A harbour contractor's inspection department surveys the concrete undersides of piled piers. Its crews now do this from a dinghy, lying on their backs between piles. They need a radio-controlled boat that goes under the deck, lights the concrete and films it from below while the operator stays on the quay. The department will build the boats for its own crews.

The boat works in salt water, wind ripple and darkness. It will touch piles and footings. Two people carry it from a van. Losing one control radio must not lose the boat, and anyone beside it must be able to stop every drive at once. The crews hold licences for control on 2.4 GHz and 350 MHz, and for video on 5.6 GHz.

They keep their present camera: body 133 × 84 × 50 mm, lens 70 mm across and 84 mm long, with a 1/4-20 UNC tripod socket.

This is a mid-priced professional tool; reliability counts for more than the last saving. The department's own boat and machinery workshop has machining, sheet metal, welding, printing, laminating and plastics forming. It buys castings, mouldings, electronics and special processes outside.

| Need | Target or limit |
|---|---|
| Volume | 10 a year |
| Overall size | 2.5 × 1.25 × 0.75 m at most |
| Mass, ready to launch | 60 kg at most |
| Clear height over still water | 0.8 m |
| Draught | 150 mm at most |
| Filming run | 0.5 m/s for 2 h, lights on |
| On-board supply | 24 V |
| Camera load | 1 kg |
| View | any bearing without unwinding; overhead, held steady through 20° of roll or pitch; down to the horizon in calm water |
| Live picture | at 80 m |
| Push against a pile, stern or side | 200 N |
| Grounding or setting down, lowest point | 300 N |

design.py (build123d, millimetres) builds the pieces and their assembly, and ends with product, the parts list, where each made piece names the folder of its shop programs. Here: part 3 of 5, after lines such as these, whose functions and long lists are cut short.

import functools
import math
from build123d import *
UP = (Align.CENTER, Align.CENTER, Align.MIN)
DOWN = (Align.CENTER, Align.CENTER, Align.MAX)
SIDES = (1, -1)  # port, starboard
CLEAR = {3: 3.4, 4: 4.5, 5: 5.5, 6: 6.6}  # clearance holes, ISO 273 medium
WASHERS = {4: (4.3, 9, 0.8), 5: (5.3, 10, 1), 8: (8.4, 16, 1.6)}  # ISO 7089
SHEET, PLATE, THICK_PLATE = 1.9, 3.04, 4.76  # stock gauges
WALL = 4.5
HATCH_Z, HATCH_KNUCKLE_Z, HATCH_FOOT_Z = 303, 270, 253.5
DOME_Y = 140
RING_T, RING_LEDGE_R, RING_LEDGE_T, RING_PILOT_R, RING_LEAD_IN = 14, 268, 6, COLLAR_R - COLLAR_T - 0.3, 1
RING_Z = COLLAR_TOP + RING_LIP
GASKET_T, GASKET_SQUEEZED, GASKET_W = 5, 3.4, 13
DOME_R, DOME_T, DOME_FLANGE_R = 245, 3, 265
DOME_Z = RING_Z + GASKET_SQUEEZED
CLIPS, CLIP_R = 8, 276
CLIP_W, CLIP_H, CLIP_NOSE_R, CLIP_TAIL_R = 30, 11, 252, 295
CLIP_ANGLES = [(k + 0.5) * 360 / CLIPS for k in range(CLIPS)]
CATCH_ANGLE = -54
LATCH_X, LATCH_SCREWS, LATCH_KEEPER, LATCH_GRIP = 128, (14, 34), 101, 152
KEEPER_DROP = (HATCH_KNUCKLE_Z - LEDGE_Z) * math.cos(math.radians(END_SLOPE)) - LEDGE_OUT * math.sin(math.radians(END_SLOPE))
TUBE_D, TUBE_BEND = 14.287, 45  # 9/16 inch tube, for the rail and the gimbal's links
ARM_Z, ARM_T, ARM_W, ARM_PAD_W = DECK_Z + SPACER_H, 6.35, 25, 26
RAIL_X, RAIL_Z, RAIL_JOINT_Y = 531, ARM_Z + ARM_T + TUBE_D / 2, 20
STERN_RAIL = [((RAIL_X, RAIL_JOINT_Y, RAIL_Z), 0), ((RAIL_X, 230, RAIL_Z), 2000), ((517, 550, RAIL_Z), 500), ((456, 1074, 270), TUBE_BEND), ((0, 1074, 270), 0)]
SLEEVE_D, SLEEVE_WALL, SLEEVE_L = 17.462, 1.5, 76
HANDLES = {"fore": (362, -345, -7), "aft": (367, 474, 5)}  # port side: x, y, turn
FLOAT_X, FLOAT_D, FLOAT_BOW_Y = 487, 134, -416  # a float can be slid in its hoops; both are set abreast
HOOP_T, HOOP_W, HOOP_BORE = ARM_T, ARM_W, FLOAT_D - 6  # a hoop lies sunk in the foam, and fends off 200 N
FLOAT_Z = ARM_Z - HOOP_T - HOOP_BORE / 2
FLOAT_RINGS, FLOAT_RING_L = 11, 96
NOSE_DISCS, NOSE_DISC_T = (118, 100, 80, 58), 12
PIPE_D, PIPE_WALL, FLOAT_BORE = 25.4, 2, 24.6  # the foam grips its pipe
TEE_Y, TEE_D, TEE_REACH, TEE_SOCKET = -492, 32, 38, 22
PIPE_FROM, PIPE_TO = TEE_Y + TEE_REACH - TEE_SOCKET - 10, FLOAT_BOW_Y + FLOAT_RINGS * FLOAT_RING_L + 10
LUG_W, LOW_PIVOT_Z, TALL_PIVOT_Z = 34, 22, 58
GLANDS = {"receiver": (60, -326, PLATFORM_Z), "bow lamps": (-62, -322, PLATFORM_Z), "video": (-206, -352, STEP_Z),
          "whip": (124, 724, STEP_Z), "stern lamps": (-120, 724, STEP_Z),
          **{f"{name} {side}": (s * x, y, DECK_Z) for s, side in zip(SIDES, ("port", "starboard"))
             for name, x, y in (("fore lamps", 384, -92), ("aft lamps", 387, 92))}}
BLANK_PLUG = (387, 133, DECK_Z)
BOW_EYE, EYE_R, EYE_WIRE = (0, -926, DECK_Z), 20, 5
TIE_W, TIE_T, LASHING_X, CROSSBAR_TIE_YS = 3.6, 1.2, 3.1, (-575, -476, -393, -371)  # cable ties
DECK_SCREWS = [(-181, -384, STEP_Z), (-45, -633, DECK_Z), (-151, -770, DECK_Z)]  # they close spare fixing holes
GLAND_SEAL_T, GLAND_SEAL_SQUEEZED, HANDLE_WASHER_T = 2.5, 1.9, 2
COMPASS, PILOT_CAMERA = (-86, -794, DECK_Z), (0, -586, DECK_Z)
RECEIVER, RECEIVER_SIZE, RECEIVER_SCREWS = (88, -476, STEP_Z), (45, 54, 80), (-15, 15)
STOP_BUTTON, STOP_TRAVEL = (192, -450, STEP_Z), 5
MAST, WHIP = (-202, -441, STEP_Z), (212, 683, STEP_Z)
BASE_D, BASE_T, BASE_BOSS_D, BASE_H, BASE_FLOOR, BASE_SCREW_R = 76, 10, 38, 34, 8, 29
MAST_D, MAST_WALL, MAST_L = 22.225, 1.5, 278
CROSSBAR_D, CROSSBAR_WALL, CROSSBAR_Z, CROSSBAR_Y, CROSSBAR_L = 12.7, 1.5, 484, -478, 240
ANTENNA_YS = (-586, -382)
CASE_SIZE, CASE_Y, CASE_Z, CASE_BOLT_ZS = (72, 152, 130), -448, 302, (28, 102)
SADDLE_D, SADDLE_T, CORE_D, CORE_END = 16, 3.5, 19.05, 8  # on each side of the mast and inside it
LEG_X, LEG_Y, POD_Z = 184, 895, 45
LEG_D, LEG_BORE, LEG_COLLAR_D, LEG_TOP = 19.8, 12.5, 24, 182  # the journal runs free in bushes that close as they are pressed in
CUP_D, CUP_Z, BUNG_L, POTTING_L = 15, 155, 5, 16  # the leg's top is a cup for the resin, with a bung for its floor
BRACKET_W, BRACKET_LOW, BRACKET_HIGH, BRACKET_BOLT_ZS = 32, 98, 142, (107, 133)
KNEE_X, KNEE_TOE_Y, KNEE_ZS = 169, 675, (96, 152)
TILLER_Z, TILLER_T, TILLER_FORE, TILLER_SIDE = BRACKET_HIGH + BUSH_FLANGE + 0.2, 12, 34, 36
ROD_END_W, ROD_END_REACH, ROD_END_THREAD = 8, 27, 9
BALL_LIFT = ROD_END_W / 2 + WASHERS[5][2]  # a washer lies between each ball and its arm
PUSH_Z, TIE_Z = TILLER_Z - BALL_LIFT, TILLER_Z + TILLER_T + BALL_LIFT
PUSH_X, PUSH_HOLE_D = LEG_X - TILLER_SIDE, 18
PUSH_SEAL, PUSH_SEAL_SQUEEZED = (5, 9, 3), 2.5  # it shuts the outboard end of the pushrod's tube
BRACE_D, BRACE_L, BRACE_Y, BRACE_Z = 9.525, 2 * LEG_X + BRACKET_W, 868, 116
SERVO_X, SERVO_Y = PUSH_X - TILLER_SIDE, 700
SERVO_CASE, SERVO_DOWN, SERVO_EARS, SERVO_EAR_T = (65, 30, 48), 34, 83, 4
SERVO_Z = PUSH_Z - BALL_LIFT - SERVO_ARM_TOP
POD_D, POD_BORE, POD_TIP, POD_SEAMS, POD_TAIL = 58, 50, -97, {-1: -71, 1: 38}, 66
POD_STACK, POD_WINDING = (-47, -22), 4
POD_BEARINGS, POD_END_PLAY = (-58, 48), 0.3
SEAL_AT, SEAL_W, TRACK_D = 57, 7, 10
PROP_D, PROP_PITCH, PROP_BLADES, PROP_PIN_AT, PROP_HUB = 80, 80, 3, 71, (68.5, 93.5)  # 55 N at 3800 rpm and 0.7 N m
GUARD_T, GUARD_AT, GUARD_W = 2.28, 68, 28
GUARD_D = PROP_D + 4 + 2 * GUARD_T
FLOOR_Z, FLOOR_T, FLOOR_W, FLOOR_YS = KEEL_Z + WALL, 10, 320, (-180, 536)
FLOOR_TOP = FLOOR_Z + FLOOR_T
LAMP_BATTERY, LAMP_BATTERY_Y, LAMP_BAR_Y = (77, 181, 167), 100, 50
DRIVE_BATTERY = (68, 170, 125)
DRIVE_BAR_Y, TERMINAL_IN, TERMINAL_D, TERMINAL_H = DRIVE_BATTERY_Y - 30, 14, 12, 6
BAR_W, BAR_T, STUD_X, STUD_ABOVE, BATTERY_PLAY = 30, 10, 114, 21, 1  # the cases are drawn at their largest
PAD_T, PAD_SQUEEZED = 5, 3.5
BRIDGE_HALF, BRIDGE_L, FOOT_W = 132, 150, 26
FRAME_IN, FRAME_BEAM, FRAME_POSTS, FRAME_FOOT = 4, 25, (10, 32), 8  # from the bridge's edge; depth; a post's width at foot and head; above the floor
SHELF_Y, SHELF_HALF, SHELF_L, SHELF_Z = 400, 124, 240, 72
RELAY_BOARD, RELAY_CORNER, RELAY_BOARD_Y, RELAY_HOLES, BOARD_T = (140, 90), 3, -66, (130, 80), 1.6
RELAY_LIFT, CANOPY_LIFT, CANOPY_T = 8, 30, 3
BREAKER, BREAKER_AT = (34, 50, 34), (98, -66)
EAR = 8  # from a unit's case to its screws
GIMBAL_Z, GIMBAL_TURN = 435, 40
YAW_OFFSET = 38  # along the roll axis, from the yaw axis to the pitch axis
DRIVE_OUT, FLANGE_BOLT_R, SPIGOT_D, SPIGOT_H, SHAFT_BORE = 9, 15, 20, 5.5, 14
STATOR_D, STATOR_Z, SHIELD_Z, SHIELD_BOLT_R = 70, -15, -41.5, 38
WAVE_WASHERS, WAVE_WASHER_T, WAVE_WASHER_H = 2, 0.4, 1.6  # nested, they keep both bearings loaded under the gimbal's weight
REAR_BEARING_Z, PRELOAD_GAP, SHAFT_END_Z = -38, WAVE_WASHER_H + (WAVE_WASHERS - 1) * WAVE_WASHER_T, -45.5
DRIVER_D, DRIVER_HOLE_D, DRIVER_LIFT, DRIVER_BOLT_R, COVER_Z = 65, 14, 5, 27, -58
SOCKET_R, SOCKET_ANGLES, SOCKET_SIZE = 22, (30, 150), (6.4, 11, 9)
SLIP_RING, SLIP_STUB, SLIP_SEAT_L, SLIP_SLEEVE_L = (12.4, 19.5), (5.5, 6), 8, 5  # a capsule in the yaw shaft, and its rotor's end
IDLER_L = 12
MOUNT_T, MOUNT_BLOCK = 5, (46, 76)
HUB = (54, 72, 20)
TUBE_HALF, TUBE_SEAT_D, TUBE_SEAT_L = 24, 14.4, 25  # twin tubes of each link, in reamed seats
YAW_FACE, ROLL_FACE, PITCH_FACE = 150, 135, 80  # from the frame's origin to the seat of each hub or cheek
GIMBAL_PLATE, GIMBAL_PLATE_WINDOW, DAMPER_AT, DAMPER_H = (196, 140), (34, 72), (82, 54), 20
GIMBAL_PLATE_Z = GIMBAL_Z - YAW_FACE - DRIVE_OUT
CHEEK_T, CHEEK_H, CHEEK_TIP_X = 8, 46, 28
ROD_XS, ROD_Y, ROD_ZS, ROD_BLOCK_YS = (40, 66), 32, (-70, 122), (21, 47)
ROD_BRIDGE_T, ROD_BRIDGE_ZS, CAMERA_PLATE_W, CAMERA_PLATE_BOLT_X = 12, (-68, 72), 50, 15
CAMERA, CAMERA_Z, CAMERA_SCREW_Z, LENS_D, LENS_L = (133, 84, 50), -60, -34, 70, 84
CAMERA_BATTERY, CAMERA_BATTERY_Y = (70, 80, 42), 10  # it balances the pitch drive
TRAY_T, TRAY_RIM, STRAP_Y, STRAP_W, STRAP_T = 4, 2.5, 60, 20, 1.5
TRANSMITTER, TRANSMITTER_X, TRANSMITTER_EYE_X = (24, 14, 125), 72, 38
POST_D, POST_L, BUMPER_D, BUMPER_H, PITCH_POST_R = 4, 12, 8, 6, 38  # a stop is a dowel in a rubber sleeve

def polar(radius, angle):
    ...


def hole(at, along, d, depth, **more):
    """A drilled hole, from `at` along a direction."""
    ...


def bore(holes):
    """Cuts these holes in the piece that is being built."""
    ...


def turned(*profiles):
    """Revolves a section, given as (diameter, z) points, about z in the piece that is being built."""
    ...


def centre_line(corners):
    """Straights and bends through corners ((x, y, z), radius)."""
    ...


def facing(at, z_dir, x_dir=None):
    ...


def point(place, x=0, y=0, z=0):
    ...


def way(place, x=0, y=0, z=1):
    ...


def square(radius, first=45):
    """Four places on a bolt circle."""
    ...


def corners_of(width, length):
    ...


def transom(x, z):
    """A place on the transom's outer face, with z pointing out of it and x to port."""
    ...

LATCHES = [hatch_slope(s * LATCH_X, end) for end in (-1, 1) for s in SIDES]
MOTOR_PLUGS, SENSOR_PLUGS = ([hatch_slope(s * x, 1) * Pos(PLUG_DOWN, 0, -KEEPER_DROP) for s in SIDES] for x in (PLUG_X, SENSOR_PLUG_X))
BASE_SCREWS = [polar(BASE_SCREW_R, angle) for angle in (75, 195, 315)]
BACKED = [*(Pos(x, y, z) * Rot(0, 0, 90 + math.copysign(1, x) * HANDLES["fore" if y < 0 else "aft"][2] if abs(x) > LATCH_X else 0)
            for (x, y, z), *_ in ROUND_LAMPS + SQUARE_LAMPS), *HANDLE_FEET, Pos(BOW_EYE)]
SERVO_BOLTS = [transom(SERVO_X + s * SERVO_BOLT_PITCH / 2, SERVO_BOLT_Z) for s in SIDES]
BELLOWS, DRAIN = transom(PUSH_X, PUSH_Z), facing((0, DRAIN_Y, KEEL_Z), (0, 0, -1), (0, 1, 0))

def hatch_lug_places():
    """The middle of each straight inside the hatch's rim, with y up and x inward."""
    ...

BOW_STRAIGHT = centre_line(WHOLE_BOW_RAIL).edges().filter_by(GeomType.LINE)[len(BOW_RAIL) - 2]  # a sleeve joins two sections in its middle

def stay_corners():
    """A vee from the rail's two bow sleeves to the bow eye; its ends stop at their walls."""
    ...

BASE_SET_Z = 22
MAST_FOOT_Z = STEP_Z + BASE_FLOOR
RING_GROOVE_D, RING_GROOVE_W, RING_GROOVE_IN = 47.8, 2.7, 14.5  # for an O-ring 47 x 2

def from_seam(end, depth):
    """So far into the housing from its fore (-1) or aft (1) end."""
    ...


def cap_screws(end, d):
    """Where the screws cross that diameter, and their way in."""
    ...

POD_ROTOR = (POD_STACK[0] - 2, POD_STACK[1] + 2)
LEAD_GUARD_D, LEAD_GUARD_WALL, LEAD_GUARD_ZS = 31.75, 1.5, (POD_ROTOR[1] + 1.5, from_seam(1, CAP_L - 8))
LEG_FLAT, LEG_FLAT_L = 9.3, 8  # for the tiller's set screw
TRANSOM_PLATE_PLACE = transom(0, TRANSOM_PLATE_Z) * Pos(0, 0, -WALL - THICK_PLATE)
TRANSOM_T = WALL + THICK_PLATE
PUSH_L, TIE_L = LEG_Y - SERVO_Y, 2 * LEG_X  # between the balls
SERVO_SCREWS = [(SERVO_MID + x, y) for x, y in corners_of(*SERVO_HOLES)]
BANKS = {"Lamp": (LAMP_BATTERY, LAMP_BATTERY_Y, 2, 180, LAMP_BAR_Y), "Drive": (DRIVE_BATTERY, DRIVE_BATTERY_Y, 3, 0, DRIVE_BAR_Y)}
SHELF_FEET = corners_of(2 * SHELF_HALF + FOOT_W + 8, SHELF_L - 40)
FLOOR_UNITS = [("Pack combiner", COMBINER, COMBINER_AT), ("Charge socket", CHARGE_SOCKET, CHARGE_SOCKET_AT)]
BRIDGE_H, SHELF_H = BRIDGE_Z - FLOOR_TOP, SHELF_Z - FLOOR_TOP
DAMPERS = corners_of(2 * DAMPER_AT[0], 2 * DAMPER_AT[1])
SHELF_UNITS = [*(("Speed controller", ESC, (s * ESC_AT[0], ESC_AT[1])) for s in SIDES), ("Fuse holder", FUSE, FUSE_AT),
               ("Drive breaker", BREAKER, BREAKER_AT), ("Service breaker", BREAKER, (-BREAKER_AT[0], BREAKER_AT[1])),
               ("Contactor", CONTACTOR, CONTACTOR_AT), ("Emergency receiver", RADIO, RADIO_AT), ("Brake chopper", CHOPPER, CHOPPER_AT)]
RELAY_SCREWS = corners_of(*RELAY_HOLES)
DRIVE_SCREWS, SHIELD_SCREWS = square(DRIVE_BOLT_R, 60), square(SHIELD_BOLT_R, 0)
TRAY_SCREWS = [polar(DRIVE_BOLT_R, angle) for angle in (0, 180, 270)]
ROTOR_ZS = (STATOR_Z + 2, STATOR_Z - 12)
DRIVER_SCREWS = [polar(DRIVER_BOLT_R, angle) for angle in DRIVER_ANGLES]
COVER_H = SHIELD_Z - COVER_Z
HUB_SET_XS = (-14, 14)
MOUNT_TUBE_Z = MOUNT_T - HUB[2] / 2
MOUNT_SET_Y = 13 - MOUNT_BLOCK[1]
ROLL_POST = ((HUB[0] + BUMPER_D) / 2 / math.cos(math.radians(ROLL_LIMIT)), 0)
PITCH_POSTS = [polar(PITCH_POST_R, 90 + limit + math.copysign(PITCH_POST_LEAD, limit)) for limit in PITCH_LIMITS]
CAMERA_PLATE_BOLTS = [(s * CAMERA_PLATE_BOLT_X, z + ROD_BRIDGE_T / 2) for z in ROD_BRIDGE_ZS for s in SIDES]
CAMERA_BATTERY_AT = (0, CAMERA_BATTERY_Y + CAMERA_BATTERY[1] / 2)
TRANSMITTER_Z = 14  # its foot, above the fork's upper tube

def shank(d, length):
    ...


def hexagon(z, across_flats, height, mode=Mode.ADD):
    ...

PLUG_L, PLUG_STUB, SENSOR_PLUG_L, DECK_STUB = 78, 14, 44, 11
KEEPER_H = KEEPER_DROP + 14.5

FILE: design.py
def make_latch_keeper():
    """The latch's eye is stretched over its head."""
    with BuildPart() as keeper:
        turned([(CLEAR[4], 0), (20, 0), (17, KEEPER_DROP + 4), (11, KEEPER_DROP + 4), (11, KEEPER_DROP + 12), (14, KEEPER_DROP + 12),
                (14, KEEPER_DROP + 12.8), (10, KEEPER_H), (CLEAR[4], KEEPER_H)])
    return keeper.part


def make_dome_catch():
    """A turn button with a thumb lever; its tongue lies on the dome's flange, toward -x."""
    toe = GASKET_SQUEEZED + DOME_T
    with BuildPart() as catch:
        with BuildSketch(Plane.XY.offset(toe)):
            SlotCenterPoint((-8, 0), (-16, 0), 12)
            with Locations((-17, 0)):
                SlotOverall(38, 13, rotation=90)
            SlotCenterPoint((1, -10), (2, -20), 7)
        extrude(amount=2.5)
        Cylinder(7.5, CLIP_H, align=UP)
        Hole(CLEAR[4] / 2)
    return catch.part


EYE_Z = 27  # the ring's centre above the deck


def make_bow_eye():
    with BuildPart() as eye:
        turned(shank(6, 11), [(6, 0), (32, 0), (32, 3), (28, 4), (0, 4)])
        with Locations((0, 0, 8)):
            Cylinder(6, 22, rotation=(0, 90, 0))
        with Locations(Location((0, 0, EYE_Z), (90, 0, 0))):
            Torus(EYE_R, EYE_WIRE / 2)
    return eye.part


def lashing_place():
    """At the top of the bow eye's ring, with x toward the stay; and the distance between the two."""
    top = Vector(BOW_EYE) + Vector(0, 0, EYE_Z + EYE_R)
    to_stay = centre_line(stay_corners()) @ 0.5 - top
    return facing(top, (1, 0, 0), to_stay), to_stay.length


def tie_head(x):
    with Locations((x, 0, 0)):
        Box(4.6, 6.4, TIE_W + 2.4, align=(Align.MIN, Align.CENTER, Align.CENTER))


def make_cable_tie():
    with BuildPart() as tie:
        Cylinder(CROSSBAR_D / 2 + TIE_T, TIE_W)
        tie_head(CROSSBAR_D / 2 - 0.5)
        Hole(CROSSBAR_D / 2)
    return tie.part


def make_lashing():
    """A cable tie drawn round the bow eye's ring and the stay."""
    span, small, large = lashing_place()[1], EYE_WIRE / 2 + 0.7, TUBE_D / 2 + 0.35
    lean = math.degrees(math.acos((small - large) / span))
    with BuildPart() as lashing:
        with BuildSketch(mode=Mode.PRIVATE) as loop:
            with BuildLine():
                a, b = Vector(*polar(small, lean)), Vector(span, 0) + Vector(*polar(large, lean))
                ThreePointArc(a, (-small, 0), (a.X, -a.Y))
                Line((a.X, -a.Y), (b.X, -b.Y))
                ThreePointArc((b.X, -b.Y), (span + large, 0), b)
                Line(b, a)
            make_face()
        with BuildSketch():
            add(loop.sketch)
            offset(amount=TIE_T)
        extrude(amount=TIE_W / 2, both=True)
        tie_head(span + large - 0.5)
        extrude(loop.sketch, amount=TIE_W, both=True, mode=Mode.SUBTRACT)
    return lashing.part


def make_pipe_tee():
    """Its run is upright; its branch points along y."""
    with BuildPart() as tee:
        Cylinder(TEE_D / 2, 2 * TEE_REACH)
        Cylinder(TEE_D / 2 - 0.5, TEE_REACH - 10, rotation=(-90, 0, 0), align=UP)
        with Locations((0, 0, TEE_REACH), Location((0, 0, -TEE_REACH), (180, 0, 0)), Location((0, TEE_REACH - 10, 0), (-90, 0, 0))):
            Cylinder(PIPE_D / 2 + 0.05, TEE_SOCKET, align=DOWN, mode=Mode.SUBTRACT)
    return tee.part


def make_pipe_cap():
    with BuildPart() as cap:
        turned([(PIPE_D + 0.1, 0), (38, 0), (38, 3), (TEE_D, 4), (TEE_D, 12), (TEE_D - 4, 14), (0, 14), (0, 10), (PIPE_D + 0.1, 10)])
    return cap.part


def deck_stub():
    """The hollow M10 stud by which a small unit is held on the deck."""
    Cylinder(5, DECK_STUB, align=DOWN)


def make_compass():
    with BuildPart() as compass:
        Box(36, 36, 22, align=UP)
        fillet(compass.edges().group_by(Axis.Z)[-1] + compass.edges().filter_by(Axis.Z), 1.5)
        deck_stub()
    return compass.part


def make_pilot_camera():
    with BuildPart() as camera:
        Cylinder(14, 5, align=UP)
        with Locations((0, 0, 20)):
            Box(30, 28, 30)
            fillet(camera.edges().filter_by(Axis.Y).filter_by(GeomType.LINE), 5)
            Cylinder(5, 35, rotation=(0, 90, 0))
            Cylinder(9, 22, rotation=(90, 0, 0), align=UP)
        with BuildSketch(Plane.YZ):  # the stirrup that it tilts in
            with Locations((0, 14)):
                RectangleRounded(16, 24, 4)
        extrude(amount=16.5, both=True)
        with Locations((17.5, 0, 20), (-17.5, 0, 20)):
            Box(1.6, 10, 1.2, mode=Mode.SUBTRACT)  # the slots of its two screws
        with Locations(Location((0, -22, 20), (90, 0, 0))):
            Cone(4, 7, 2, align=DOWN, mode=Mode.SUBTRACT)
        deck_stub()
    return camera.part


def make_receiver():
    with BuildPart() as receiver:
        Box(*RECEIVER_SIZE, align=UP)
        fillet(receiver.edges().filter_by(Axis.Z), 2)
        with Locations(*[(0, y, 0) for y in RECEIVER_SCREWS]):
            Cylinder(2, 8, align=UP, mode=Mode.SUBTRACT)
    return receiver.part


def make_stop_body():
    with BuildPart() as body:
        turned([(0, -46), (20, -46), (20, -14), (22, -14), (22, 0), (29.5, 0), (29.5, 8), (14.2, 8), (14.2, -STOP_TRAVEL), (0, -STOP_TRAVEL)])
    return body.part


def make_stop_head():
    with BuildPart() as head:
        turned([(0, 0), (14, 0), (14, 8 + STOP_TRAVEL), (32, 8 + STOP_TRAVEL), (42, 19), (42, 24), (36, 28), (20, 30), (0, 30.5)])
    return head.part


WHIP_FOOT_H = BASE_H - BASE_FLOOR


def make_whip():
    """It stands on the floor of its base's socket."""
    z = WHIP_FOOT_H
    with BuildPart() as whip:
        turned([(0, 0), (MAST_D, 0), (MAST_D, z), (66, z), (66, z + 7), (58, z + 12), (26, z + 14), (22, z + 34), (18, z + 36), (8, z + 76),
                (4.5, z + 80), (4.5, z + 200), (6, z + 200), (6, z + 208), (0, z + 208)])
    return whip.part


def make_video_antenna():
    """Its eye, along y, sits on the crossbar."""
    with BuildPart() as antenna:
        Cylinder(12, 14, rotation=(90, 0, 0))
        Box(12, 14, 92, align=UP)
        with Locations((0, 6, 86)):
            Cylinder(11, 16, rotation=(0, 90, 0))
        with Locations((0, 10, 84)):
            Box(9, 15, 70, align=UP)
        fillet(antenna.edges().group_by(Axis.Z)[-1], 2)
        Cylinder(CROSSBAR_D / 2 + 0.05, 16, rotation=(90, 0, 0), mode=Mode.SUBTRACT)
    return antenna.part


CASE_CAP, CASE_SEAM_IN, LID_RECESS, LID_THREAD_L = 8, 12, 3, 13
CASE_GLAND_YS = (-26, 8)
LID_SCREWS = corners_of(CASE_SIZE[0] - 7, CASE_SIZE[1] - 20)
SWIVEL_AT, SWIVEL_SCREW_R = (14, 66), 23  # y and z on the case's port side
SWIVEL_ANGLES = (10, 130, 250)
SWIVEL_SCREWS = [polar(SWIVEL_SCREW_R, angle) for angle in SWIVEL_ANGLES]


def case_cap(z):
    with BuildSketch(Plane.XY.offset(z)) as section:
        RectangleRounded(CASE_SIZE[0], CASE_SIZE[1] + 6, 7)
    extrude(section.sketch, amount=CASE_CAP)


def make_video_case():
    """The screws in its walls are set in thread sealant"""
    w, length, high = CASE_SIZE
    with BuildPart() as case:
        Box(w, length, high - CASE_CAP, align=UP)
        chamfer(case.edges().filter_by(Axis.Z), 4)
        with Locations((0, length / 2, 0), (0, -length / 2, 0)):
            with GridLocations(5, 0, 11, 1):
                Box(2.4, 3, high, align=UP, mode=Mode.SUBTRACT)  # cooling ribs
        with Locations(*corners_of(w, length - 2 * CASE_SEAM_IN)):
            Box(2, 1.5, high, align=UP, mode=Mode.SUBTRACT)  # seams of the side panels
        with Locations((w / 2, 0, CASE_CAP + 6), (-w / 2, 0, CASE_CAP + 6)):
            Box(2, length - 2 * CASE_SEAM_IN, 1.5, mode=Mode.SUBTRACT)
        case_cap(0)
        with Locations((0, 0, WALL)):
            Box(w - 14, length - 9, high, align=UP, mode=Mode.SUBTRACT)
        with Locations((0, 56, 0)):
            Hole(6)
        bore([hole((-w / 2, MAST[1] - CASE_Y, z), (1, 0, 0), 5, 8) for z in CASE_BOLT_ZS])
        bore([hole((w / 2, SWIVEL_AT[0] + y, SWIVEL_AT[1] + z), (-1, 0, 0), 4, 8) for y, z in SWIVEL_SCREWS])
        bore([hole((*at, high - CASE_CAP), (0, 0, -1), 3, LID_THREAD_L) for at in LID_SCREWS])
    return case.part


def make_video_lid():
    with BuildPart() as lid:
        case_cap(0)
        chamfer(lid.edges().group_by(Axis.Z)[-1], 2)
        with Locations(*[(0, y, 0) for y in CASE_GLAND_YS]):
            Hole(6)
        with Locations(*[(*at, CASE_CAP) for at in LID_SCREWS]):
            Box(12, 14, LID_RECESS, align=DOWN, mode=Mode.SUBTRACT)
            Hole(CLEAR[3] / 2)
    return lid.part


def make_saddle_washer():
    """It lies on the +x side of an upright tube."""
    with BuildPart() as saddle:
        with BuildSketch(Plane.YZ):
            Circle(SADDLE_D / 2)
            Circle(CLEAR[5] / 2, mode=Mode.SUBTRACT)
        extrude(amount=MAST_D / 2 + SADDLE_T)
        Cylinder(MAST_D / 2, 2 * SADDLE_D, mode=Mode.SUBTRACT)
    return saddle.part


def make_swivel_flange():
    with BuildPart() as flange:
        turned([(0, 0), (64, 0), (64, 5), (60, 5), (60, 2), (34, 2), (28, 8), (14, 8), (14, 12), (0, 12)])
        with BuildSketch(Plane.XY.offset(2)):  # ribs between the screws
            with PolarLocations(20, len(SWIVEL_ANGLES), SWIVEL_ANGLES[0] + 60):
                RectangleRounded(19, 13, 4)
        extrude(amount=4.5, taper=25)
        hexagon(12, 10, 4)
        with Locations(*SWIVEL_SCREWS):
            Hole(CLEAR[4] / 2)
    return flange.part


def make_block(size, radius=2):
    """A sealed module."""
    with BuildPart() as block:
        Box(*size, align=UP)
        fillet(block.edges().filter_by(Axis.Z), radius)
    return block.part


def make_lamp_battery():
    """Its two terminals stand on top, at the +y end."""
    w, length, high = LAMP_BATTERY
    with BuildPart() as battery:
        add(make_block(LAMP_BATTERY, 4))
        with Locations(*[(s * w / 4, length / 2 - TERMINAL_IN, high) for s in SIDES]):
            Cylinder(TERMINAL_D / 2, TERMINAL_H, align=UP)
    return battery.part


def make_terminal_boot():
    grip, top = TERMINAL_D - 0.4, TERMINAL_H + 4
    with BuildPart() as boot:
        turned([(grip, 0), (TERMINAL_D + 4, 0), (TERMINAL_D + 4, top - 2), (TERMINAL_D, top), (9, top), (9, TERMINAL_H), (grip, TERMINAL_H)])
    return boot.part


def make_drive_battery():
    """Its keyed socket stands on top, at the +y end, and its lifting loop over the middle."""
    w, length, high = DRIVE_BATTERY
    with BuildPart() as battery:
        add(make_block(DRIVE_BATTERY, 4))
        with Locations((0, length / 2 - TERMINAL_IN, high)):
            Box(22, 12, TERMINAL_H, align=UP)
        with BuildSketch(Plane.XZ):
            with Locations((0, high)):
                RectangleRounded(w - 2, 60, 14)
                RectangleRounded(w - 5, 57, 12.5, mode=Mode.SUBTRACT)
        extrude(amount=10, both=True)
    return battery.part


def make_shelf_unit(size, fins=0):
    """A case with a screw ear at each end."""
    with BuildPart() as unit:
        add(make_block(size))
        with BuildSketch():
            SlotOverall(size[1] + 2 * EAR + 12, 14, rotation=90)
            with Locations(*[(0, s * (size[1] / 2 + EAR)) for s in SIDES]):
                Circle(CLEAR[3] / 2, mode=Mode.SUBTRACT)
        extrude(amount=3)
        if fins:
            with Locations((0, 0, size[2])):
                with GridLocations(size[0] / (fins + 1), 0, fins, 1):
                    Box(2.5, size[1], 6, align=DOWN, mode=Mode.SUBTRACT)
    return unit.part


def make_breaker():
    """Its lever, between the two terminals, switches it by hand."""
    with BuildPart() as breaker:
        add(make_shelf_unit(BREAKER))
        with Locations((0, 0, BREAKER[2])):
            Box(22, 6, 10, align=UP)
    return breaker.part


def make_battery_strap():
    """A loop round the camera's battery and its tray."""
    w, high = CAMERA_BATTERY[0], TRAY_T + CAMERA_BATTERY[2]
    with BuildPart() as strap:
        with BuildSketch(Plane.XZ):
            with Locations((0, high / 2)):
                RectangleRounded(w + 2 * STRAP_T, high + 2 * STRAP_T, STRAP_T)
                Rectangle(w, high, mode=Mode.SUBTRACT)
        extrude(amount=STRAP_W / 2, both=True)
    return strap.part


def make_bus_socket():
    with BuildPart() as socket:
        Box(*SOCKET_SIZE, align=UP)
        with Locations((0, 0, SOCKET_SIZE[2])):
            Box(SOCKET_SIZE[0] - 1.6, SOCKET_SIZE[1] - 1.6, 4, align=DOWN, mode=Mode.SUBTRACT)
        with Locations((SOCKET_SIZE[0] / 2, 0, SOCKET_SIZE[2])):
            Box(2, 3, 4, align=DOWN, mode=Mode.SUBTRACT)  # the key
    return socket.part


def make_slip_ring():
    """The capsule, with the brushes. Its leads leave at z = 0."""
    d, length = SLIP_RING
    with BuildPart() as capsule:
        Cylinder(d / 2, length, align=UP)
        chamfer(capsule.edges().filter_by(GeomType.CIRCLE), 0.4)
        with Locations((0, 0, length)):
            Hole(SLIP_STUB[0] / 2 + 0.05, 4)
    return capsule.part


def make_slip_ring_rotor():
    d, length = SLIP_STUB
    with BuildPart() as rotor:
        with Locations((0, 0, SLIP_RING[1] + length)):
            Cylinder(d / 2, length + 3.9, align=DOWN)
        chamfer(rotor.edges().sort_by(Axis.Z)[-1], 0.4)
    return rotor.part


def make_camera():
    """It lies on its back, lens up; its base, with the tripod socket, is at y = 0."""
    w, high, deep = CAMERA
    with BuildPart() as camera:
        with Locations((0, -high / 2, 0)):
            Box(w, high, deep, align=UP)
        with Locations((-w / 2 + 15, -high / 2 + 4, deep - 6)):
            Box(30, high - 8, 28, align=UP)  # grip
        fillet(camera.edges().filter_by(Axis.Y).filter_by(lambda e: e.center().Z != deep), 6)
        with BuildSketch(Plane.XY.offset(-4)):
            with Locations((0, -high)):
                Trapezoid(48, 20, 70, rotation=180)  # finder
        extrude(amount=deep)
        bore([hole((0, 0, CAMERA_SCREW_Z - CAMERA_Z), (0, -1, 0), 6.35, 6.5)])  # 1/4-20 UNC
        with Locations((0, -high / 2, deep)):
            add(make_lens(), mode=Mode.SUBTRACT)
    return camera.part


def make_lens():
    """A Micro Four Thirds bayonet locks it in the camera."""
    with BuildPart() as lens:
        turned([(0, -4), (41, -4), (41, -2), (38, -2), (38, 0), (56, 0), (56, 8), (63, 10), (63, 22), (66, 23), (66, 42), (63, 43), (63, 48), (66, 49), (66, 60), (LENS_D, 64), (LENS_D, LENS_L),
                (LENS_D - 4, LENS_L), (LENS_D - 10, LENS_L - 12), (40, LENS_L - 6), (16, LENS_L - 3), (0, LENS_L - 3)])
    return lens.part


# ---------------------------------------------------------------- where each copy goes, and in what order

# Screws in tapped metal take threadlocker; bolts through hull, deck and hatch are bedded in polyurethane sealant
# "glue" is solvent cement on ABS and PVC, retaining compound on bearing and motor seats, and epoxy or tape elsewhere
PLACES, BODIES, JOINS = {}, {"hull": []}, []
ABOVE, BELOW, FORE, AFT = (0, 0, 1), (0, 0, -1), (0, -1, 0), (0, 1, 0)
FLIP, LYING, ACROSS = Rot(0, 180, 0), Rot(-90, 0, 0), Rot(0, 90, 0)  # z down, z aft, z to port
SIDE_NAMES = dict(zip(SIDES, ("port", "starboard")))


class Bench:
    """A group that is put together on its own. Places and directions are given in its frame."""

    def __init__(self, name, frame=Location(), body="hull"):
        self.name, self.frame, self.body, self.steps = name, frame, body, []

    def copy(self, piece, place, body=None):
        PLACES.setdefault(piece, []).append(self.frame * place)
        BODIES.setdefault(body or self.body, []).append(name := f"{piece}-{len(PLACES[piece])}")
        return name

    def step(self, copies, source, travel):
        self.steps.append({"put": copies, "from": [round(v, 6) for v in way(self.frame, *source).normalized()], "travel": travel})

    def fit(self, piece, place=Location(), source=None, travel=60, body=None, **joins):
        """One copy, which comes from `source` or else along its own z; joins name what it is glued, pressed or welded to."""
        name = self.copy(piece, place, body)
        self.step([name], source or way(place), travel)
        JOINS.extend([name, other, kind] for kind, others in joins.items() for other in ([others] if isinstance(others, str) else others))
        return name

    def unit(self, parts, source, travel=60):
        """The parts (piece, place, body) of one bought unit, which go in together."""
        names = [self.copy(*part) for part in parts]
        self.step(names, source, travel)
        return names

    def lay(self, piece, place, how, **joins):
        """A cord, strap or resin, which takes its shape in place."""
        self.steps.append({"put": [name := self.copy(piece, place)], "in_place": how})
        JOINS.extend([name, other, kind] for kind, others in joins.items() for other in others)

    def bearing(self, size, place, source, inner_body, outer_body):
        return self.unit([(f"Bearing {size} inner ring", place, inner_body), (f"Bearing {size} outer ring", place, outer_body)], source, 70)

    def bolt(self, screw, place, grip, size):
        """A screw through a stack so thick, with a washer and a lock nut."""
        self.fit(screw, place)
        self.fit(f"Washer M{size}", place * Pos(0, 0, -grip) * FLIP, travel=14)
        self.fit(f"Lock nut M{size}", place * Pos(0, 0, -grip - WASHERS[size][2]) * FLIP, travel=14)

    def lowered(self, aside, height=150):
        """The last copy comes down from above, so far aside, before it goes in."""
        step = self.steps[-1]
        step["path"] = [[round(v, 4) for v in move] for move in (Vector(step.pop("from")) * step["travel"], aside, (0, 0, height))]
        del step["travel"]

    def take(self, bench, source=ABOVE, travel=300):
        self.steps.append({"group": bench.name, "steps": bench.steps})
        self.step([f"@{bench.name}"], source, travel)

def outdrive(s):
    """A dry pod on its leg: the motor turns the propeller directly. Both caps come off by their screws, and the rotor then slides out."""
    side = SIDE_NAMES[s]
    leg, spin, frame = f"{side} leg", f"{side} propeller", facing((s * LEG_X, LEG_Y, POD_Z), AFT, (1, 0, 0))
    upright = frame.inverse() * Pos(s * LEG_X, LEG_Y, 0)
    pod = Bench(f"{side} outdrive", frame, leg)
    housing = pod.fit("Pod housing")
    tube = pod.fit("Leg", upright, weld=housing)  # TIG, all round; the housing is bored when all its welds have cooled
    plate = pod.fit("Ventilation plate", upright * Pos(0, 0, POD_Z + GUARD_D / 2), travel=110, weld=tube)
    skeg = pod.fit("Skeg", upright * facing((-THICK_PLATE / 2, 0, 0), (1, 0, 0), AFT), way(upright, z=-1), weld=housing)
    pod.fit("Propeller guard", Pos(0, 0, GUARD_AT), weld=[plate, skeg])
    pod.fit("Pod stator", Pos(0, 0, POD_STACK[0]), BELOW, 70, glue=housing)
    tail = Bench(f"{side} pod tail", frame, leg)
    carrier = tail.fit("Bearing carrier")
    tail.fit("Shaft seal", Pos(0, 0, SEAL_AT + SEAL_W) * FLIP, BELOW, 60, press=carrier)
    tail.fit("O-ring", Pos(0, 0, from_seam(1, RING_GROOVE_IN)), BELOW)
    tail.fit("Lead guard", Pos(0, 0, LEAD_GUARD_ZS[0]), BELOW, glue=carrier)
    rotor = Bench(f"{side} pod rotor", frame, spin)
    shaft = rotor.fit("Propeller shaft")
    rotor.fit("Pod rotor", Pos(0, 0, POD_ROTOR[0]), BELOW, glue=shaft)
    for size, at, source in zip((688, 6901), POD_BEARINGS, (BELOW, ABOVE)):
        JOINS.append([rotor.bearing(size, Pos(0, 0, at), source, spin, leg)[0], shaft, "press"])
    nose = Bench(f"{side} pod nose", frame, leg)
    nose.fit("Pod nose")
    nose.fit("O-ring", Pos(0, 0, from_seam(-1, RING_GROOVE_IN)))
    nose.fit("Anode", Pos(0, 0, POD_TIP) * FLIP)
    pod.take(tail, ABOVE, 130)
    pod.take(rotor, BELOW, 190)
    pod.take(nose, BELOW, 40)
    for at, inward in cap_screws(1, POD_D) + cap_screws(-1, POD_D):
        pod.fit("Countersunk screw M3x8", facing(at, -Vector(inward)), travel=20)  # set in jointing paste against corrosion
    cup = upright * Pos(0, 0, CUP_Z) * Rot(0, 0, 90 + 90 * s)
    pod.fit("Leg bung", cup, travel=40, press=tube)
    pod.lay("Potting", cup * Pos(0, 0, BUNG_L), "poured", glue=[tube])
    pod.fit("Drive pin", Pos(-9, 0, PROP_PIN_AT) * ACROSS, body=spin, travel=30, press=shaft)  # m6 in H7, and captive in the hub
    pod.fit(f"{side.title()} propeller", body=spin)
    pod.fit("Washer M8", Pos(0, 0, PROP_HUB[1]), body=spin)
    pod.fit("Lock nut M8", Pos(0, 0, PROP_HUB[1] + WASHERS[8][2]), body=spin)
    return pod


def rod_end(bench, at, outward, body, ball_body):
    place = facing(at, outward, Vector(outward).cross(Vector(ABOVE)))
    bench.unit([("Rod end", place, body), ("Rod end ball", place, ball_body)], outward, 30)


def link_rod(name, tube, start, outward, length, body, ball_body, sealed=False):
    """A threaded rod in a tube, with the rod end at `start`."""
    rod, place = Bench(name, body=body), facing(start, outward)
    rod.fit(f"{tube} stud", place * Pos(0, 0, ROD_END_THREAD - ROD_END_REACH))
    rod_end(rod, start, outward, body, ball_body)
    if sealed:
        rod.fit(f"{tube} seal", place * Pos(0, 0, -ROD_END_REACH - PUSH_SEAL[2]), -Vector(outward), length)
    rod.fit(f"{tube} tube", place * Pos(0, 0, ROD_END_REACH - length), -Vector(outward), length)
    return rod


def stern_gear(boat):
    plate = boat.fit("Transom plate", TRANSOM_PLATE_PLACE, way(TRANSOM_PLATE_PLACE, z=-1), glue="Hull-1")
    for s in SIDES:
        boat.fit("Transom knee", facing((s * KNEE_X - FLOOR_T / 2, 0, 0), (1, 0, 0), AFT), ABOVE, glue=["Hull-1", plate])
    boat.fit("Drain plug", DRAIN, travel=15, glue="Hull-1")
    for s, side in SIDE_NAMES.items():
        hanger = Bench(f"{side} leg bracket")
        bracket = hanger.fit("Leg bracket", Pos(s * LEG_X, 0, 0))
        for place in (Pos(0, 0, BRACKET_HIGH), Pos(0, 0, BRACKET_LOW) * FLIP):
            hanger.fit("Leg bush", Pos(s * LEG_X, LEG_Y, 0) * place, press=bracket)
        for z in BRACKET_BOLT_ZS:
            hanger.fit("Bolt seal", transom(s * LEG_X, z) * Pos(0, 0, 0.6) * FLIP)
        boat.take(hanger, AFT, 60)
        for z in BRACKET_BOLT_ZS:
            boat.fit("Cap screw M6x20", transom(s * LEG_X, z) * Pos(0, 0, -TRANSOM_T) * FLIP, travel=40)
    boat.fit("Brace", Pos(-BRACE_L / 2, BRACE_Y, BRACE_Z) * ACROSS, travel=420)
    for k, (s, side) in enumerate(SIDE_NAMES.items(), 1):
        leg, axis = f"{side} leg", Pos(s * LEG_X, LEG_Y, 0)
        boat.fit("Set screw M4x8", Pos(s * LEG_X, BRACE_Y, BRACE_Z - BRACE_D / 2 - 8) * FLIP)
        boat.take(outdrive(s), BELOW, 110)
        boat.fit("Tiller", axis * (Pos(0, 0, TILLER_Z) if s > 0 else Pos(0, 0, TILLER_Z + TILLER_T) * FLIP), ABOVE, body=leg)
        boat.fit("Set screw M6x8", axis * Pos(0, LEG_FLAT + 8, TILLER_Z + TILLER_T / 2) * LYING, body=leg)
        boat.fit("Cable boot", axis * Pos(0, 0, LEG_TOP), body=leg, press=f"Leg-{k}")
    servo = Pos(SERVO_X, SERVO_Y, SERVO_Z) * Rot(0, 0, 90)
    boat.fit("Servo bracket", servo, FORE)
    for place in SERVO_BOLTS:
        boat.bolt("Button screw M5x25", place, TRANSOM_T + THICK_PLATE, 5)
    boat.unit([("Servo", servo), ("Servo arm", servo * Rot(0, 0, -90), "servo arm")], ABOVE)
    for at in SERVO_SCREWS:
        boat.fit("Button screw M4x10", servo * Pos(*at, SERVO_EAR_T))
    boat.fit("Bellows", facing(BELLOWS.position, AFT, (1, 0, 0)), travel=30, glue="Hull-1")
    boat.take(link_rod("pushrod", "Pushrod", (PUSH_X, LEG_Y, PUSH_Z), AFT, PUSH_L, "pushrod", "port leg", sealed=True), AFT, PUSH_L + 15)
    rod_end(boat, (PUSH_X, SERVO_Y, PUSH_Z), FORE, "pushrod", "servo arm")
    boat.fit("Washer M5", Pos(PUSH_X, LEG_Y, TILLER_Z) * FLIP, AFT, 30, "port leg")
    boat.fit("Washer M5", Pos(PUSH_X, SERVO_Y, PUSH_Z - BALL_LIFT), FORE, 30, "servo arm")
    boat.fit("Cap screw M5x16", Pos(PUSH_X, LEG_Y, PUSH_Z - ROD_END_W / 2) * FLIP, travel=30, body="port leg")
    boat.fit("Cap screw M5x16", Pos(PUSH_X, SERVO_Y, PUSH_Z + ROD_END_W / 2), body="servo arm")
    tie = link_rod("tie rod", "Tie rod", (LEG_X, LEG_Y - TILLER_FORE, TIE_Z), (1, 0, 0), TIE_L, "tie rod", "port leg")
    rod_end(tie, (-LEG_X, LEG_Y - TILLER_FORE, TIE_Z), (-1, 0, 0), "tie rod", "starboard leg")
    for s in SIDES:
        boat.fit("Washer M5", Pos(s * LEG_X, LEG_Y - TILLER_FORE, TIE_Z - BALL_LIFT), travel=10, body=f"{SIDE_NAMES[s]} leg")
    boat.take(tie, ABOVE, 30)
    for s in SIDES:
        boat.fit("Cap screw M5x16", Pos(s * LEG_X, LEG_Y - TILLER_FORE, TIE_Z + ROD_END_W / 2), travel=24, body=f"{SIDE_NAMES[s]} leg")


SHELF = Pos(0, SHELF_Y, SHELF_Z)


def battery_place(bank, k):
    (w, _, _), y, count, turn, _ = BANKS[bank]
    return Pos((k - (count - 1) / 2) * w, y, FLOOR_Z) * Rot(0, 0, turn)


def battery_terminal(bank, k, sign=0):
    w, length, high = BANKS[bank][0]
    return point(battery_place(bank, k), sign * w / 4, length / 2 - TERMINAL_IN, high + TERMINAL_H)


def electrics(boat):
    for bank, (size, _, count, _, y) in BANKS.items():
        top = FLOOR_Z + size[2]
        inserts = {s: boat.fit("Insert M4", Pos(s * STUD_X, y, FLOOR_TOP), press="Floor-1") for s in SIDES}  # set hot
        for k in range(count):
            battery = boat.fit(f"{bank} battery", battery_place(bank, k), travel=200)
            for s in SIDES if bank == "Lamp" else ():
                boat.fit("Terminal boot", Pos(battery_terminal(bank, k, s)) * Pos(0, 0, -TERMINAL_H), press=battery)
        for s in SIDES:
            boat.fit(f"{bank} battery stud", Pos(s * STUD_X, y, top + STUD_ABOVE + 1), glue=inserts[s])
        clamp = Bench(f"{bank.lower()} battery clamp", Pos(0, y, top + PAD_SQUEEZED))
        bar = clamp.fit("Battery bar")
        clamp.fit("Battery pad", FLIP, glue=bar)
        boat.take(clamp, ABOVE, 60)
        for s in SIDES:
            boat.fit("Wing nut M4", Pos(s * STUD_X, y, top + PAD_SQUEEZED + BAR_T))
    for piece, size, (x, y) in FLOOR_UNITS:
        boat.fit(piece, Pos(x, y, FLOOR_TOP))
        for s in SIDES:
            boat.fit("Cap screw M3x12", Pos(x, y + s * (size[1] / 2 + EAR), FLOOR_TOP + 3))
    shelf = Bench("shelf", SHELF)
    shelf.fit("Shelf", Pos(0, 0, -SHELF_H))
    for piece, size, (x, y) in SHELF_UNITS:
        shelf.fit(piece, Pos(x, y))
        for s in SIDES:
            shelf.fit("Button screw M3x6", Pos(x, y + s * (size[1] / 2 + EAR), 3))
    z = 0
    for fixing, lift, plate, thick in (("Short pillar", RELAY_LIFT, "Relay board", BOARD_T), ("Long pillar", CANOPY_LIFT, "Canopy", CANOPY_T)):
        for x, y in RELAY_SCREWS:
            shelf.fit(fixing, Pos(x, RELAY_BOARD_Y + y, z))
        shelf.fit(plate, Pos(0, RELAY_BOARD_Y, z + lift))
        z += lift + thick
    for x, y in RELAY_SCREWS:
        shelf.fit("Button screw M3x8", Pos(x, RELAY_BOARD_Y + y, z))
    boat.take(shelf)
    for x, y in SHELF_FEET:
        boat.fit("Button screw M4x12", Pos(x, SHELF_Y + y, FLOOR_TOP + PLATE))


def lamp_place(at, angle, pivot_z, tilt=0):
    return Pos(at) * Rot(0, 0, angle + 90) * Pos(0, 0, pivot_z) * Rot(tilt, 0, 0)


def lamp(boat, shape, bracket, at, angle, pivot_z, tilt, reach, face, bolt_side):
    foot, pivot = lamp_place(at, angle, 0), lamp_place(at, angle, pivot_z, tilt)
    boat.fit(bracket, foot)
    boat.fit("Button screw M6x14", foot * Pos(0, 0, SHEET), travel=pivot_z + 30)
    JOINS.append([*boat.unit([(f"{shape} lamp", pivot), (f"{shape} lamp lens", pivot * Pos(0, reach, face))], ABOVE, 120), "glue"])  # sealed by its maker
    out = 1 if way(pivot, 1, 0, 0).dot(Vector(bolt_side)) > 0 else -1
    boat.fit("Cap screw M6x45", pivot * Pos(out * (LUG_W / 2 + SHEET), 0, 0) * Rot(0, out * 90, 0), travel=47)
    boat.lowered(way(foot, 0, -1, 0) * (reach / 2 + 4))
    boat.fit("Lock nut M6", pivot * Pos(-out * (LUG_W / 2 + SHEET), 0, 0) * Rot(0, -out * 90, 0), travel=10)
    boat.lowered(way(foot, 0, -1, 0) * (reach / 2 + 4))


CASE = Pos(MAST[0] + MAST_D / 2 + SADDLE_T + CASE_SIZE[0] / 2, CASE_Y, CASE_Z)


def video_mast():
    mast = Bench("video mast")
    tube = mast.fit("Mast", Pos(MAST[0], MAST[1], MAST_FOOT_Z))
    mast.fit("Mast core", Pos(MAST[0], MAST[1], CASE_Z + CASE_BOLT_ZS[0] - CORE_END), travel=170, glue=tube)
    case = Bench("video case", CASE)
    box = case.fit("Video case")
    case.fit("Piloting transmitter", Pos(0, -14, WALL), travel=140, glue=box)  # on heat-conducting tape
    case.fit("Video case lid", Pos(0, 0, CASE_SIZE[2] - CASE_CAP))
    for at in LID_SCREWS:
        case.fit("Button screw M3x16", Pos(*at, CASE_SIZE[2] - LID_RECESS))
    for place in (*(Pos(0, y, CASE_SIZE[2]) for y in CASE_GLAND_YS), Pos(0, 56, 0) * FLIP):
        case.fit("Cable gland", place)
    swivel = facing((CASE_SIZE[0] / 2, *SWIVEL_AT), (1, 0, 0), (0, 1, 0))
    case.fit("Swivel flange", swivel)
    for at in SWIVEL_SCREWS:
        case.fit("Button screw M4x8", swivel * Pos(*at, 2))
    for z in CASE_BOLT_ZS:
        mast.fit("Saddle washer", Pos(MAST[0], MAST[1], CASE_Z + z), (1, 0, 0))
    mast.take(case, (1, 0, 0), 60)
    for z in CASE_BOLT_ZS:
        mast.fit("Saddle washer", Pos(MAST[0], MAST[1], CASE_Z + z) * FLIP, (-1, 0, 0))
        mast.fit("Button screw M5x35", facing((MAST[0] - MAST_D / 2 - SADDLE_T, MAST[1], CASE_Z + z), (-1, 0, 0)))
    tee = mast.fit("Mast tee", Pos(MAST[0], MAST[1], CROSSBAR_Z), glue=tube)
    bar = mast.fit("Crossbar", Pos(MAST[0], CROSSBAR_Y - CROSSBAR_L / 2, CROSSBAR_Z) * LYING, travel=200, glue=tee)
    for y in ANTENNA_YS:
        mast.fit("Video antenna", Pos(MAST[0], y, CROSSBAR_Z), FORE if y < MAST[1] else AFT, glue=bar)
    for y in CROSSBAR_TIE_YS:
        mast.lay("Cable tie", Pos(MAST[0], y, CROSSBAR_Z) * LYING, "tied", tie=[bar])
    return mast


def fitted_deck():
    deck = Bench("fitted deck")
    moulding = deck.fit("Deck")
    under = Pos(0, 0, -WALL) * FLIP
    for place in BACKED:
        deck.fit("Backing plate", place * under, glue=moulding)
    for at in GLANDS.values():
        deck.fit("Gland seal", Pos(at), travel=14)
        deck.fit("Cable gland", Pos(at) * Pos(0, 0, GLAND_SEAL_SQUEEZED), travel=14)
    deck.fit("Blank plug", Pos(BLANK_PLUG), travel=14)
    for at in (*GLANDS.values(), BLANK_PLUG):
        deck.fit("Gland nut", Pos(at) * under)
    for at in DECK_SCREWS:
        deck.bolt("Button screw M4x12", Pos(at), WALL, 4)
    for place in MOTOR_PLUGS:
        deck.fit("Motor plug", place, travel=20)
        deck.fit("Plug nut", place * under, travel=20)
    for place in SENSOR_PLUGS:
        deck.fit("Sensor plug", place, travel=20)
        deck.fit("Stud nut", place * under, travel=20)
    for piece, at in (("Compass", COMPASS), ("Piloting camera", PILOT_CAMERA)):
        deck.fit(piece, Pos(at))
        deck.fit("Stud nut", Pos(at) * under)
    deck.fit("Bow eye", Pos(BOW_EYE))
    deck.fit("Receiver", Pos(RECEIVER))
    for y in RECEIVER_SCREWS:
        deck.fit("Button screw M4x10", Pos(RECEIVER) * Pos(0, y) * under)
    deck.unit([("Stop button", Pos(STOP_BUTTON)), ("Stop button head", Pos(STOP_BUTTON), "stop button")], ABOVE)
    deck.fit("Stop button nut", Pos(STOP_BUTTON) * under)
    for latch in LATCHES:
        foot = latch * Pos(LATCH_KEEPER, 0, -KEEPER_DROP)
        deck.fit("Latch keeper", foot)
    for base in (MAST, WHIP):
        deck.fit("Mast base", Pos(base))
        for at in BASE_SCREWS:
            deck.bolt("Button screw M5x25", Pos(base) * Pos(*at, BASE_T), BASE_T + WALL, 5)
        if base == MAST:
            deck.take(video_mast(), ABOVE, 60)
        else:
            deck.fit("Whip antenna", Pos(base) * Pos(0, 0, BASE_FLOOR))
        deck.fit("Set screw M4x8", Pos(base) * Pos(MAST_D / 2 + 8, 0, BASE_SET_Z) * ACROSS, travel=14)
    for latch in LATCHES:
        deck.bolt("Button screw M4x40", latch * Pos(LATCH_KEEPER, 0, KEEPER_H - KEEPER_DROP), KEEPER_H + WALL, 4)
    return deck


def direct_drive(name, frame, fixed, moving, turn=0):
    """A frameless motor on a hollow shaft, with its encoder and driver."""
    rotor = Bench(f"{name} rotor", frame * Rot(0, 0, turn), moving)
    shaft = rotor.fit("Drive shaft")
    front = rotor.bearing(6808, Pos(0, 0, -7), ABOVE, moving, fixed)
    rotor.fit("Gimbal rotor", Pos(0, 0, ROTOR_ZS[1]), BELOW, glue=shaft)
    rear = rotor.bearing(6804, Pos(0, 0, REAR_BEARING_Z), BELOW, moving, fixed)
    rotor.fit("Encoder ring", Pos(0, 0, SHAFT_END_Z), BELOW, glue=shaft)
    drive = Bench(f"{name} drive", frame, fixed)
    housing = drive.fit("Drive housing")
    drive.take(rotor, BELOW, 60)
    drive.fit("Gimbal stator", Pos(0, 0, STATOR_Z - 10), BELOW, glue=housing)
    for k in range(WAVE_WASHERS):
        drive.fit("Wave washer", Pos(0, 0, REAR_BEARING_Z - WAVE_WASHER_H - k * WAVE_WASHER_T), BELOW)
    drive.fit("Drive shield", source=BELOW)
    JOINS.extend([[front[0], shaft, "glue"], [rear[0], shaft, "glue"], [front[1], housing, "glue"]])
    back = Pos(0, 0, SHIELD_Z) * FLIP
    for at in SHIELD_SCREWS:
        drive.fit("Cap screw M3x12", back * Pos(at))
    for at in DRIVER_SCREWS:
        drive.fit("Board spacer", back * Pos(at))
    driver = Bench(f"{name} driver", frame * back * Pos(0, 0, DRIVER_LIFT), fixed)
    board = driver.fit("Driver board")
    for angle in SOCKET_ANGLES:
        driver.fit("Bus socket", Rot(0, 0, angle) * Pos(SOCKET_R, 0, BOARD_T), solder=board)
    drive.take(driver, BELOW, 40)
    drive.fit("Drive cover", back)
    for at in DRIVER_SCREWS:
        drive.fit("Cap screw M3x25", back * Pos(*at, COVER_H))
    return drive


def mount_on(drive, piece, thick, posts=()):
    mount = drive.fit(piece)
    for at in DRIVE_SCREWS:
        drive.fit("Button screw M4x12", Pos(*at, thick))
    for at in posts:
        post = drive.fit("Stop post", Pos(at), press=mount)  # m6 in H7
        drive.fit("Stop bumper", Pos(*at, POST_L - BUMPER_H), press=post)
    return mount


def hub_on(drive, place, body):
    hub = drive.fit("Link hub", place * Pos(0, 0, DRIVE_OUT), body=body)
    for at in square(FLANGE_BOLT_R):
        drive.fit("Cap screw M4x30", place * Pos(*at, DRIVE_OUT + HUB[2]), body=body)
    drive.fit("Hub bush", place * Pos(0, 0, DRIVE_OUT + HUB[2]), body=body, glue=hub)
    return hub


def pinch_tubes(bench, places, body=None):
    """Set screws on the outer sides of twin tubes, which run along x of each place. They hold the tubes while their bond cures."""
    for place in places:
        for s in SIDES:
            bench.fit("Set screw M4x5", place * facing((0, s * (TUBE_HALF + TUBE_D / 2 + 5), 0), (0, s, 0)), travel=12, body=body)


GIMBAL = Pos(0, DOME_Y, GIMBAL_Z) * Rot(0, 0, GIMBAL_TURN) * Pos(0, YAW_OFFSET, 0)
YAW_DRIVE = Pos(0, DOME_Y, GIMBAL_PLATE_Z)
ROLL_DRIVE = GIMBAL * facing((0, -ROLL_FACE - DRIVE_OUT, 0), (0, 1, 0), (-1, 0, 0))
PITCH_DRIVE, IDLER = (GIMBAL * facing((s * (PITCH_FACE + DRIVE_OUT), 0, 0), (-s, 0, 0), (0, 0, s)) for s in (-1, 1))
MOUNT_SEAT = Pos(0, MOUNT_SET_Y, MOUNT_TUBE_Z) * Rot(0, 0, 90)
CAMERA_Y = ROD_BLOCK_YS[0] - THICK_PLATE


def fork_half(half, turn, posts=()):
    """Gives the pitch drive or the idler its mount, its cheek of the cradle and its two tubes."""
    mount = mount_on(half, "Drive mount", MOUNT_T, posts)
    gimbal = half.frame.inverse() * GIMBAL * turn
    half.fit("Cradle cheek", gimbal, ABOVE, body="cradle")
    for at in square(FLANGE_BOLT_R):
        half.fit("Cap screw M4x16", Pos(*at, DRIVE_OUT + CHEEK_T), body="cradle")
    tubes = [half.fit("Fork tube", gimbal * Pos(0, 0, s * TUBE_HALF), FORE, glue=mount) for s in SIDES]
    pinch_tubes(half, [MOUNT_SEAT])
    return tubes


def gimbal():
    """The links are bonded in a jig, with a ground mandrel through the pitch and idler shafts."""
    pitch = direct_drive("pitch", PITCH_DRIVE, "fork", "cradle")
    fork_tubes = fork_half(pitch, FLIP, PITCH_POSTS)
    spindle = Bench("idler spindle", IDLER, "cradle")
    shaft = spindle.fit("Idler shaft")
    rings = spindle.bearing(6808, Pos(0, 0, -7), ABOVE, "cradle", "fork")
    idler = Bench("idler", IDLER, "fork")
    housing = idler.fit("Idler housing")
    idler.take(spindle, BELOW, 40)
    JOINS.extend([[rings[0], shaft, "glue"], [rings[1], housing, "glue"]])
    upper, lower = fork_half(idler, Location())
    back = Pos(0, 0, -IDLER_L) * FLIP
    tray = idler.fit("Battery tray", back)
    for at in TRAY_SCREWS:
        idler.fit("Button screw M4x10", back * Pos(*at, TRAY_T))
    cell = idler.fit("Camera battery", back * Pos(*CAMERA_BATTERY_AT, TRAY_T))
    idler.lay("Battery strap", back * Pos(0, STRAP_Y, 0), "tied", tie=[tray, cell])
    seat = IDLER.inverse() * GIMBAL * Pos(TRANSMITTER_EYE_X, HUB[2] / 2 - ROLL_FACE, TUBE_HALF)
    holder = idler.fit("Transmitter holder", seat, ABOVE, glue=upper)
    idler.fit("Inspection transmitter", seat * Pos(TRANSMITTER_X - TRANSMITTER_EYE_X, 0, TRANSMITTER_Z), glue=holder)  # on foam tape

    roll = direct_drive("roll", ROLL_DRIVE, "yaw link", "fork")
    roll_mount = mount_on(roll, "Drive mount", MOUNT_T, [ROLL_POST])
    roll_hub = hub_on(roll, Location(), "fork")
    JOINS.extend([tube, roll_hub, "glue"] for tube in (*fork_tubes, upper, lower))
    head = Bench("gimbal head", GIMBAL, "cradle")
    head.take(roll)
    head.take(pitch, (-1, 0, 0), 60)
    head.take(idler, (1, 0, 0), 60)
    pinch_tubes(head, [GIMBAL.inverse() * ROLL_DRIVE * Pos(x, 0, DRIVE_OUT + HUB[2] / 2) for x in HUB_SET_XS], "fork")
    for x in (s * x for s in SIDES for x in ROD_XS):
        head.fit("Cradle rod", Pos(x, ROD_Y, ROD_ZS[0]), travel=120)
        head.fit("Set screw M4x8", Pos(x, ROD_Y + TUBE_D / 2 + 8, 0) * LYING)
    for z in ROD_BRIDGE_ZS:
        head.fit("Rod bridge", Pos(0, 0, z), ABOVE if z > 0 else BELOW, 90)
        for s in SIDES:
            head.fit("Set screw M4x8", facing((s * (ROD_XS[1] + TUBE_D / 2 + 8), ROD_Y, z + ROD_BRIDGE_T / 2), (s, 0, 0)), travel=10)
    head.fit("Inertial sensor", Pos(0, sum(ROD_BLOCK_YS) / 2, ROD_BRIDGE_ZS[0]) * FLIP, glue="Rod bridge-1")  # on foam tape
    head.fit("Camera plate", facing((0, ROD_BLOCK_YS[0], 0), FORE, (1, 0, 0)), ABOVE, 170)
    for x, z in CAMERA_PLATE_BOLTS:
        head.fit("Cap screw M4x30", Pos(x, ROD_BLOCK_YS[1], z) * LYING)
    head.unit([("Camera", Pos(0, CAMERA_Y, CAMERA_Z)), ("Lens", Pos(0, CAMERA_Y - CAMERA[1] / 2, CAMERA_Z + CAMERA[2]))], ABOVE, 220)
    head.fit("Tripod screw", Pos(0, ROD_BLOCK_YS[0], CAMERA_SCREW_Z) * LYING)
    yaw_tubes = [head.fit("Yaw tube", Pos(s * TUBE_HALF, 0, 0), BELOW, body="yaw link", glue=roll_mount) for s in SIDES]
    pinch_tubes(head, [GIMBAL.inverse() * ROLL_DRIVE * MOUNT_SEAT], "yaw link")

    yaw = direct_drive("yaw", YAW_DRIVE, "hull", "yaw link", GIMBAL_TURN)
    capsule, stub = yaw.unit([("Slip ring", Pos(0, 0, COVER_Z)), ("Slip ring rotor", Pos(0, 0, COVER_Z), "yaw link")], BELOW, 40)
    JOINS.append([capsule, "Drive cover-3", "glue"])
    yaw.fit("Slip ring sleeve", Pos(0, 0, COVER_Z + SLIP_RING[1] + 0.5), body="yaw link", press=["Drive shaft-3", stub])  # the shaft turns the rotor by it, not by its leads
    mount_on(yaw, "Gimbal plate", THICK_PLATE)
    for at in DAMPERS:
        yaw.fit("Damper", Pos(*at, -DAMPER_H), BELOW)
        yaw.fit("Button screw M6x10", Pos(*at, THICK_PLATE))
    bridge = Bench("gimbal bridge", Pos(0, DOME_Y, FLOOR_TOP))
    top_hat = bridge.fit("Gimbal bridge")
    for turn in (0, 180):
        bridge.fit("Bridge frame", Rot(0, 0, turn) * Pos(0, BRIDGE_L / 2 - FRAME_IN, 0) * Rot(90, 0, 0), (0, polar(1, turn)[0], 0), 20, weld=top_hat)  # TIG, in stitches
    yaw.take(bridge, BELOW, 60)
    for at in DAMPERS:
        yaw.fit("Button screw M6x8", Pos(*at, -DAMPER_H - PLATE) * FLIP)
    hub = Rot(0, 0, GIMBAL_TURN + 90)
    yaw_hub = hub_on(yaw, hub, "yaw link")
    JOINS.extend([tube, yaw_hub, "glue"] for tube in yaw_tubes)
    return yaw, head, [YAW_DRIVE * hub * Pos(x, 0, DRIVE_OUT + HUB[2] / 2) for x in HUB_SET_XS]


def domed_hatch():
    hatch = Bench("domed hatch")
    moulding = hatch.fit("Hatch")
    for place in hatch_lug_places():
        hatch.fit("Hatch lug", place, way(place, 1, 0, 0), 20, glue=moulding)
    for latch in LATCHES:
        hatch.fit("Latch", latch)
        for down in LATCH_SCREWS:
            hatch.bolt("Button screw M4x25", latch * Pos(down, 0, 12), 12 + WALL, 4)
    collar = hatch.fit("Collar", Pos(0, DOME_Y, HATCH_Z), glue=moulding)
    ring = hatch.fit("Dome ring", Pos(0, DOME_Y, RING_Z - RING_T), glue=collar)
    hatch.fit("Dome gasket", Pos(0, DOME_Y, RING_Z), glue=ring)
    hatch.fit("Dome", Pos(0, DOME_Y, DOME_Z))
    for piece, angle in (*(("Dome clip", angle) for angle in CLIP_ANGLES), ("Dome catch", CATCH_ANGLE)):
        place = Pos(0, DOME_Y, RING_Z) * Rot(0, 0, angle) * Pos(CLIP_R, 0, 0)
        hatch.fit(piece, place)
        hatch.fit("Washer M4", place * Pos(0, 0, CLIP_H))
        hatch.fit("Button screw M4x20", place * Pos(0, 0, CLIP_H + WASHERS[4][2]))
    return hatch


def rail_frame():
    """All joins are TIG welds; the frame is then aged to T6. It fends off 200 N, but bears only 100 N of lift at the stern: the handles carry the boat."""
    stern = Bench("stern rail")
    middle = stern.fit("Rail sleeve", Pos(STERN_RAIL[-1][0]) * ACROSS * Pos(0, 0, -SLEEVE_L / 2))
    halves = {s: stern.fit(f"{SIDE_NAMES[s].title()} stern rail", source=(s, 0, 0), weld=middle) for s in SIDES}
    frame = Bench("rail frame")
    bow = frame.fit("Bow rail")
    at, ahead = BOW_STRAIGHT @ 0.5, BOW_STRAIGHT % 0.5
    joints = {s: facing((s * at.X, at.Y, at.Z), -Vector(s * ahead.X, ahead.Y, ahead.Z)) for s in SIDES}
    bow_sleeves = {s: frame.fit("Rail sleeve", joints[s] * Pos(0, 0, -SLEEVE_L / 2), weld=bow) for s in SIDES}
    frame.fit("Bow stay", source=AFT, weld=bow_sleeves.values())
    fore = {s: frame.fit(f"{SIDE_NAMES[s].title()} fore rail", source=way(joints[s]), weld=bow_sleeves[s]) for s in SIDES}
    sleeves = {s: frame.fit("Rail sleeve", Pos(s * RAIL_X, RAIL_JOINT_Y - SLEEVE_L / 2, RAIL_Z) * LYING, weld=fore[s]) for s in SIDES}
    frame.take(stern, AFT, 60)
    JOINS.extend([halves[s], sleeves[s], "weld"] for s in SIDES)
    hoops = {}
    for s in SIDES:
        for end, (x, y, _) in HANDLES.items():
            place = Pos(x, y, ARM_Z) if s > 0 else Pos(-x, y, ARM_Z + ARM_T) * FLIP
            arm = frame.fit(f"{end.title()} rail arm", place, BELOW, weld=fore[s] if end == "fore" else halves[s])
            hoops[end, s] = frame.fit("Float hoop", Pos(s * FLOAT_X, y - HOOP_W / 2, FLOAT_Z) * LYING, BELOW, weld=arm)
    return frame, hoops


def side_float(s, hoops):
    """Foam rings threaded on a pipe, between a tee and a cap."""
    side = Bench(f"{SIDE_NAMES[s]} float", Pos(s * FLOAT_X, 0, FLOAT_Z))
    pipe = side.fit("Float pipe", Pos(0, PIPE_FROM, 0) * LYING)
    side.fit("Pipe cap", Pos(0, PIPE_TO - 10, 0) * LYING, glue=pipe)
    for k in reversed(range(FLOAT_RINGS)):
        y = FLOAT_BOW_Y + k * FLOAT_RING_L
        gripped = [hoops[end, s] for end, (_, at, _) in HANDLES.items() if y <= at < y + FLOAT_RING_L]
        side.fit("Float ring", Pos(0, y, 0) * LYING, FORE, y + FLOAT_RING_L - PIPE_FROM + 10, press=gripped)
    for k, d in enumerate(NOSE_DISCS, 1):
        side.fit(f"Nose disc {d}", Pos(0, FLOAT_BOW_Y - k * NOSE_DISC_T, 0) * LYING, FORE, 90)
    return side, pipe
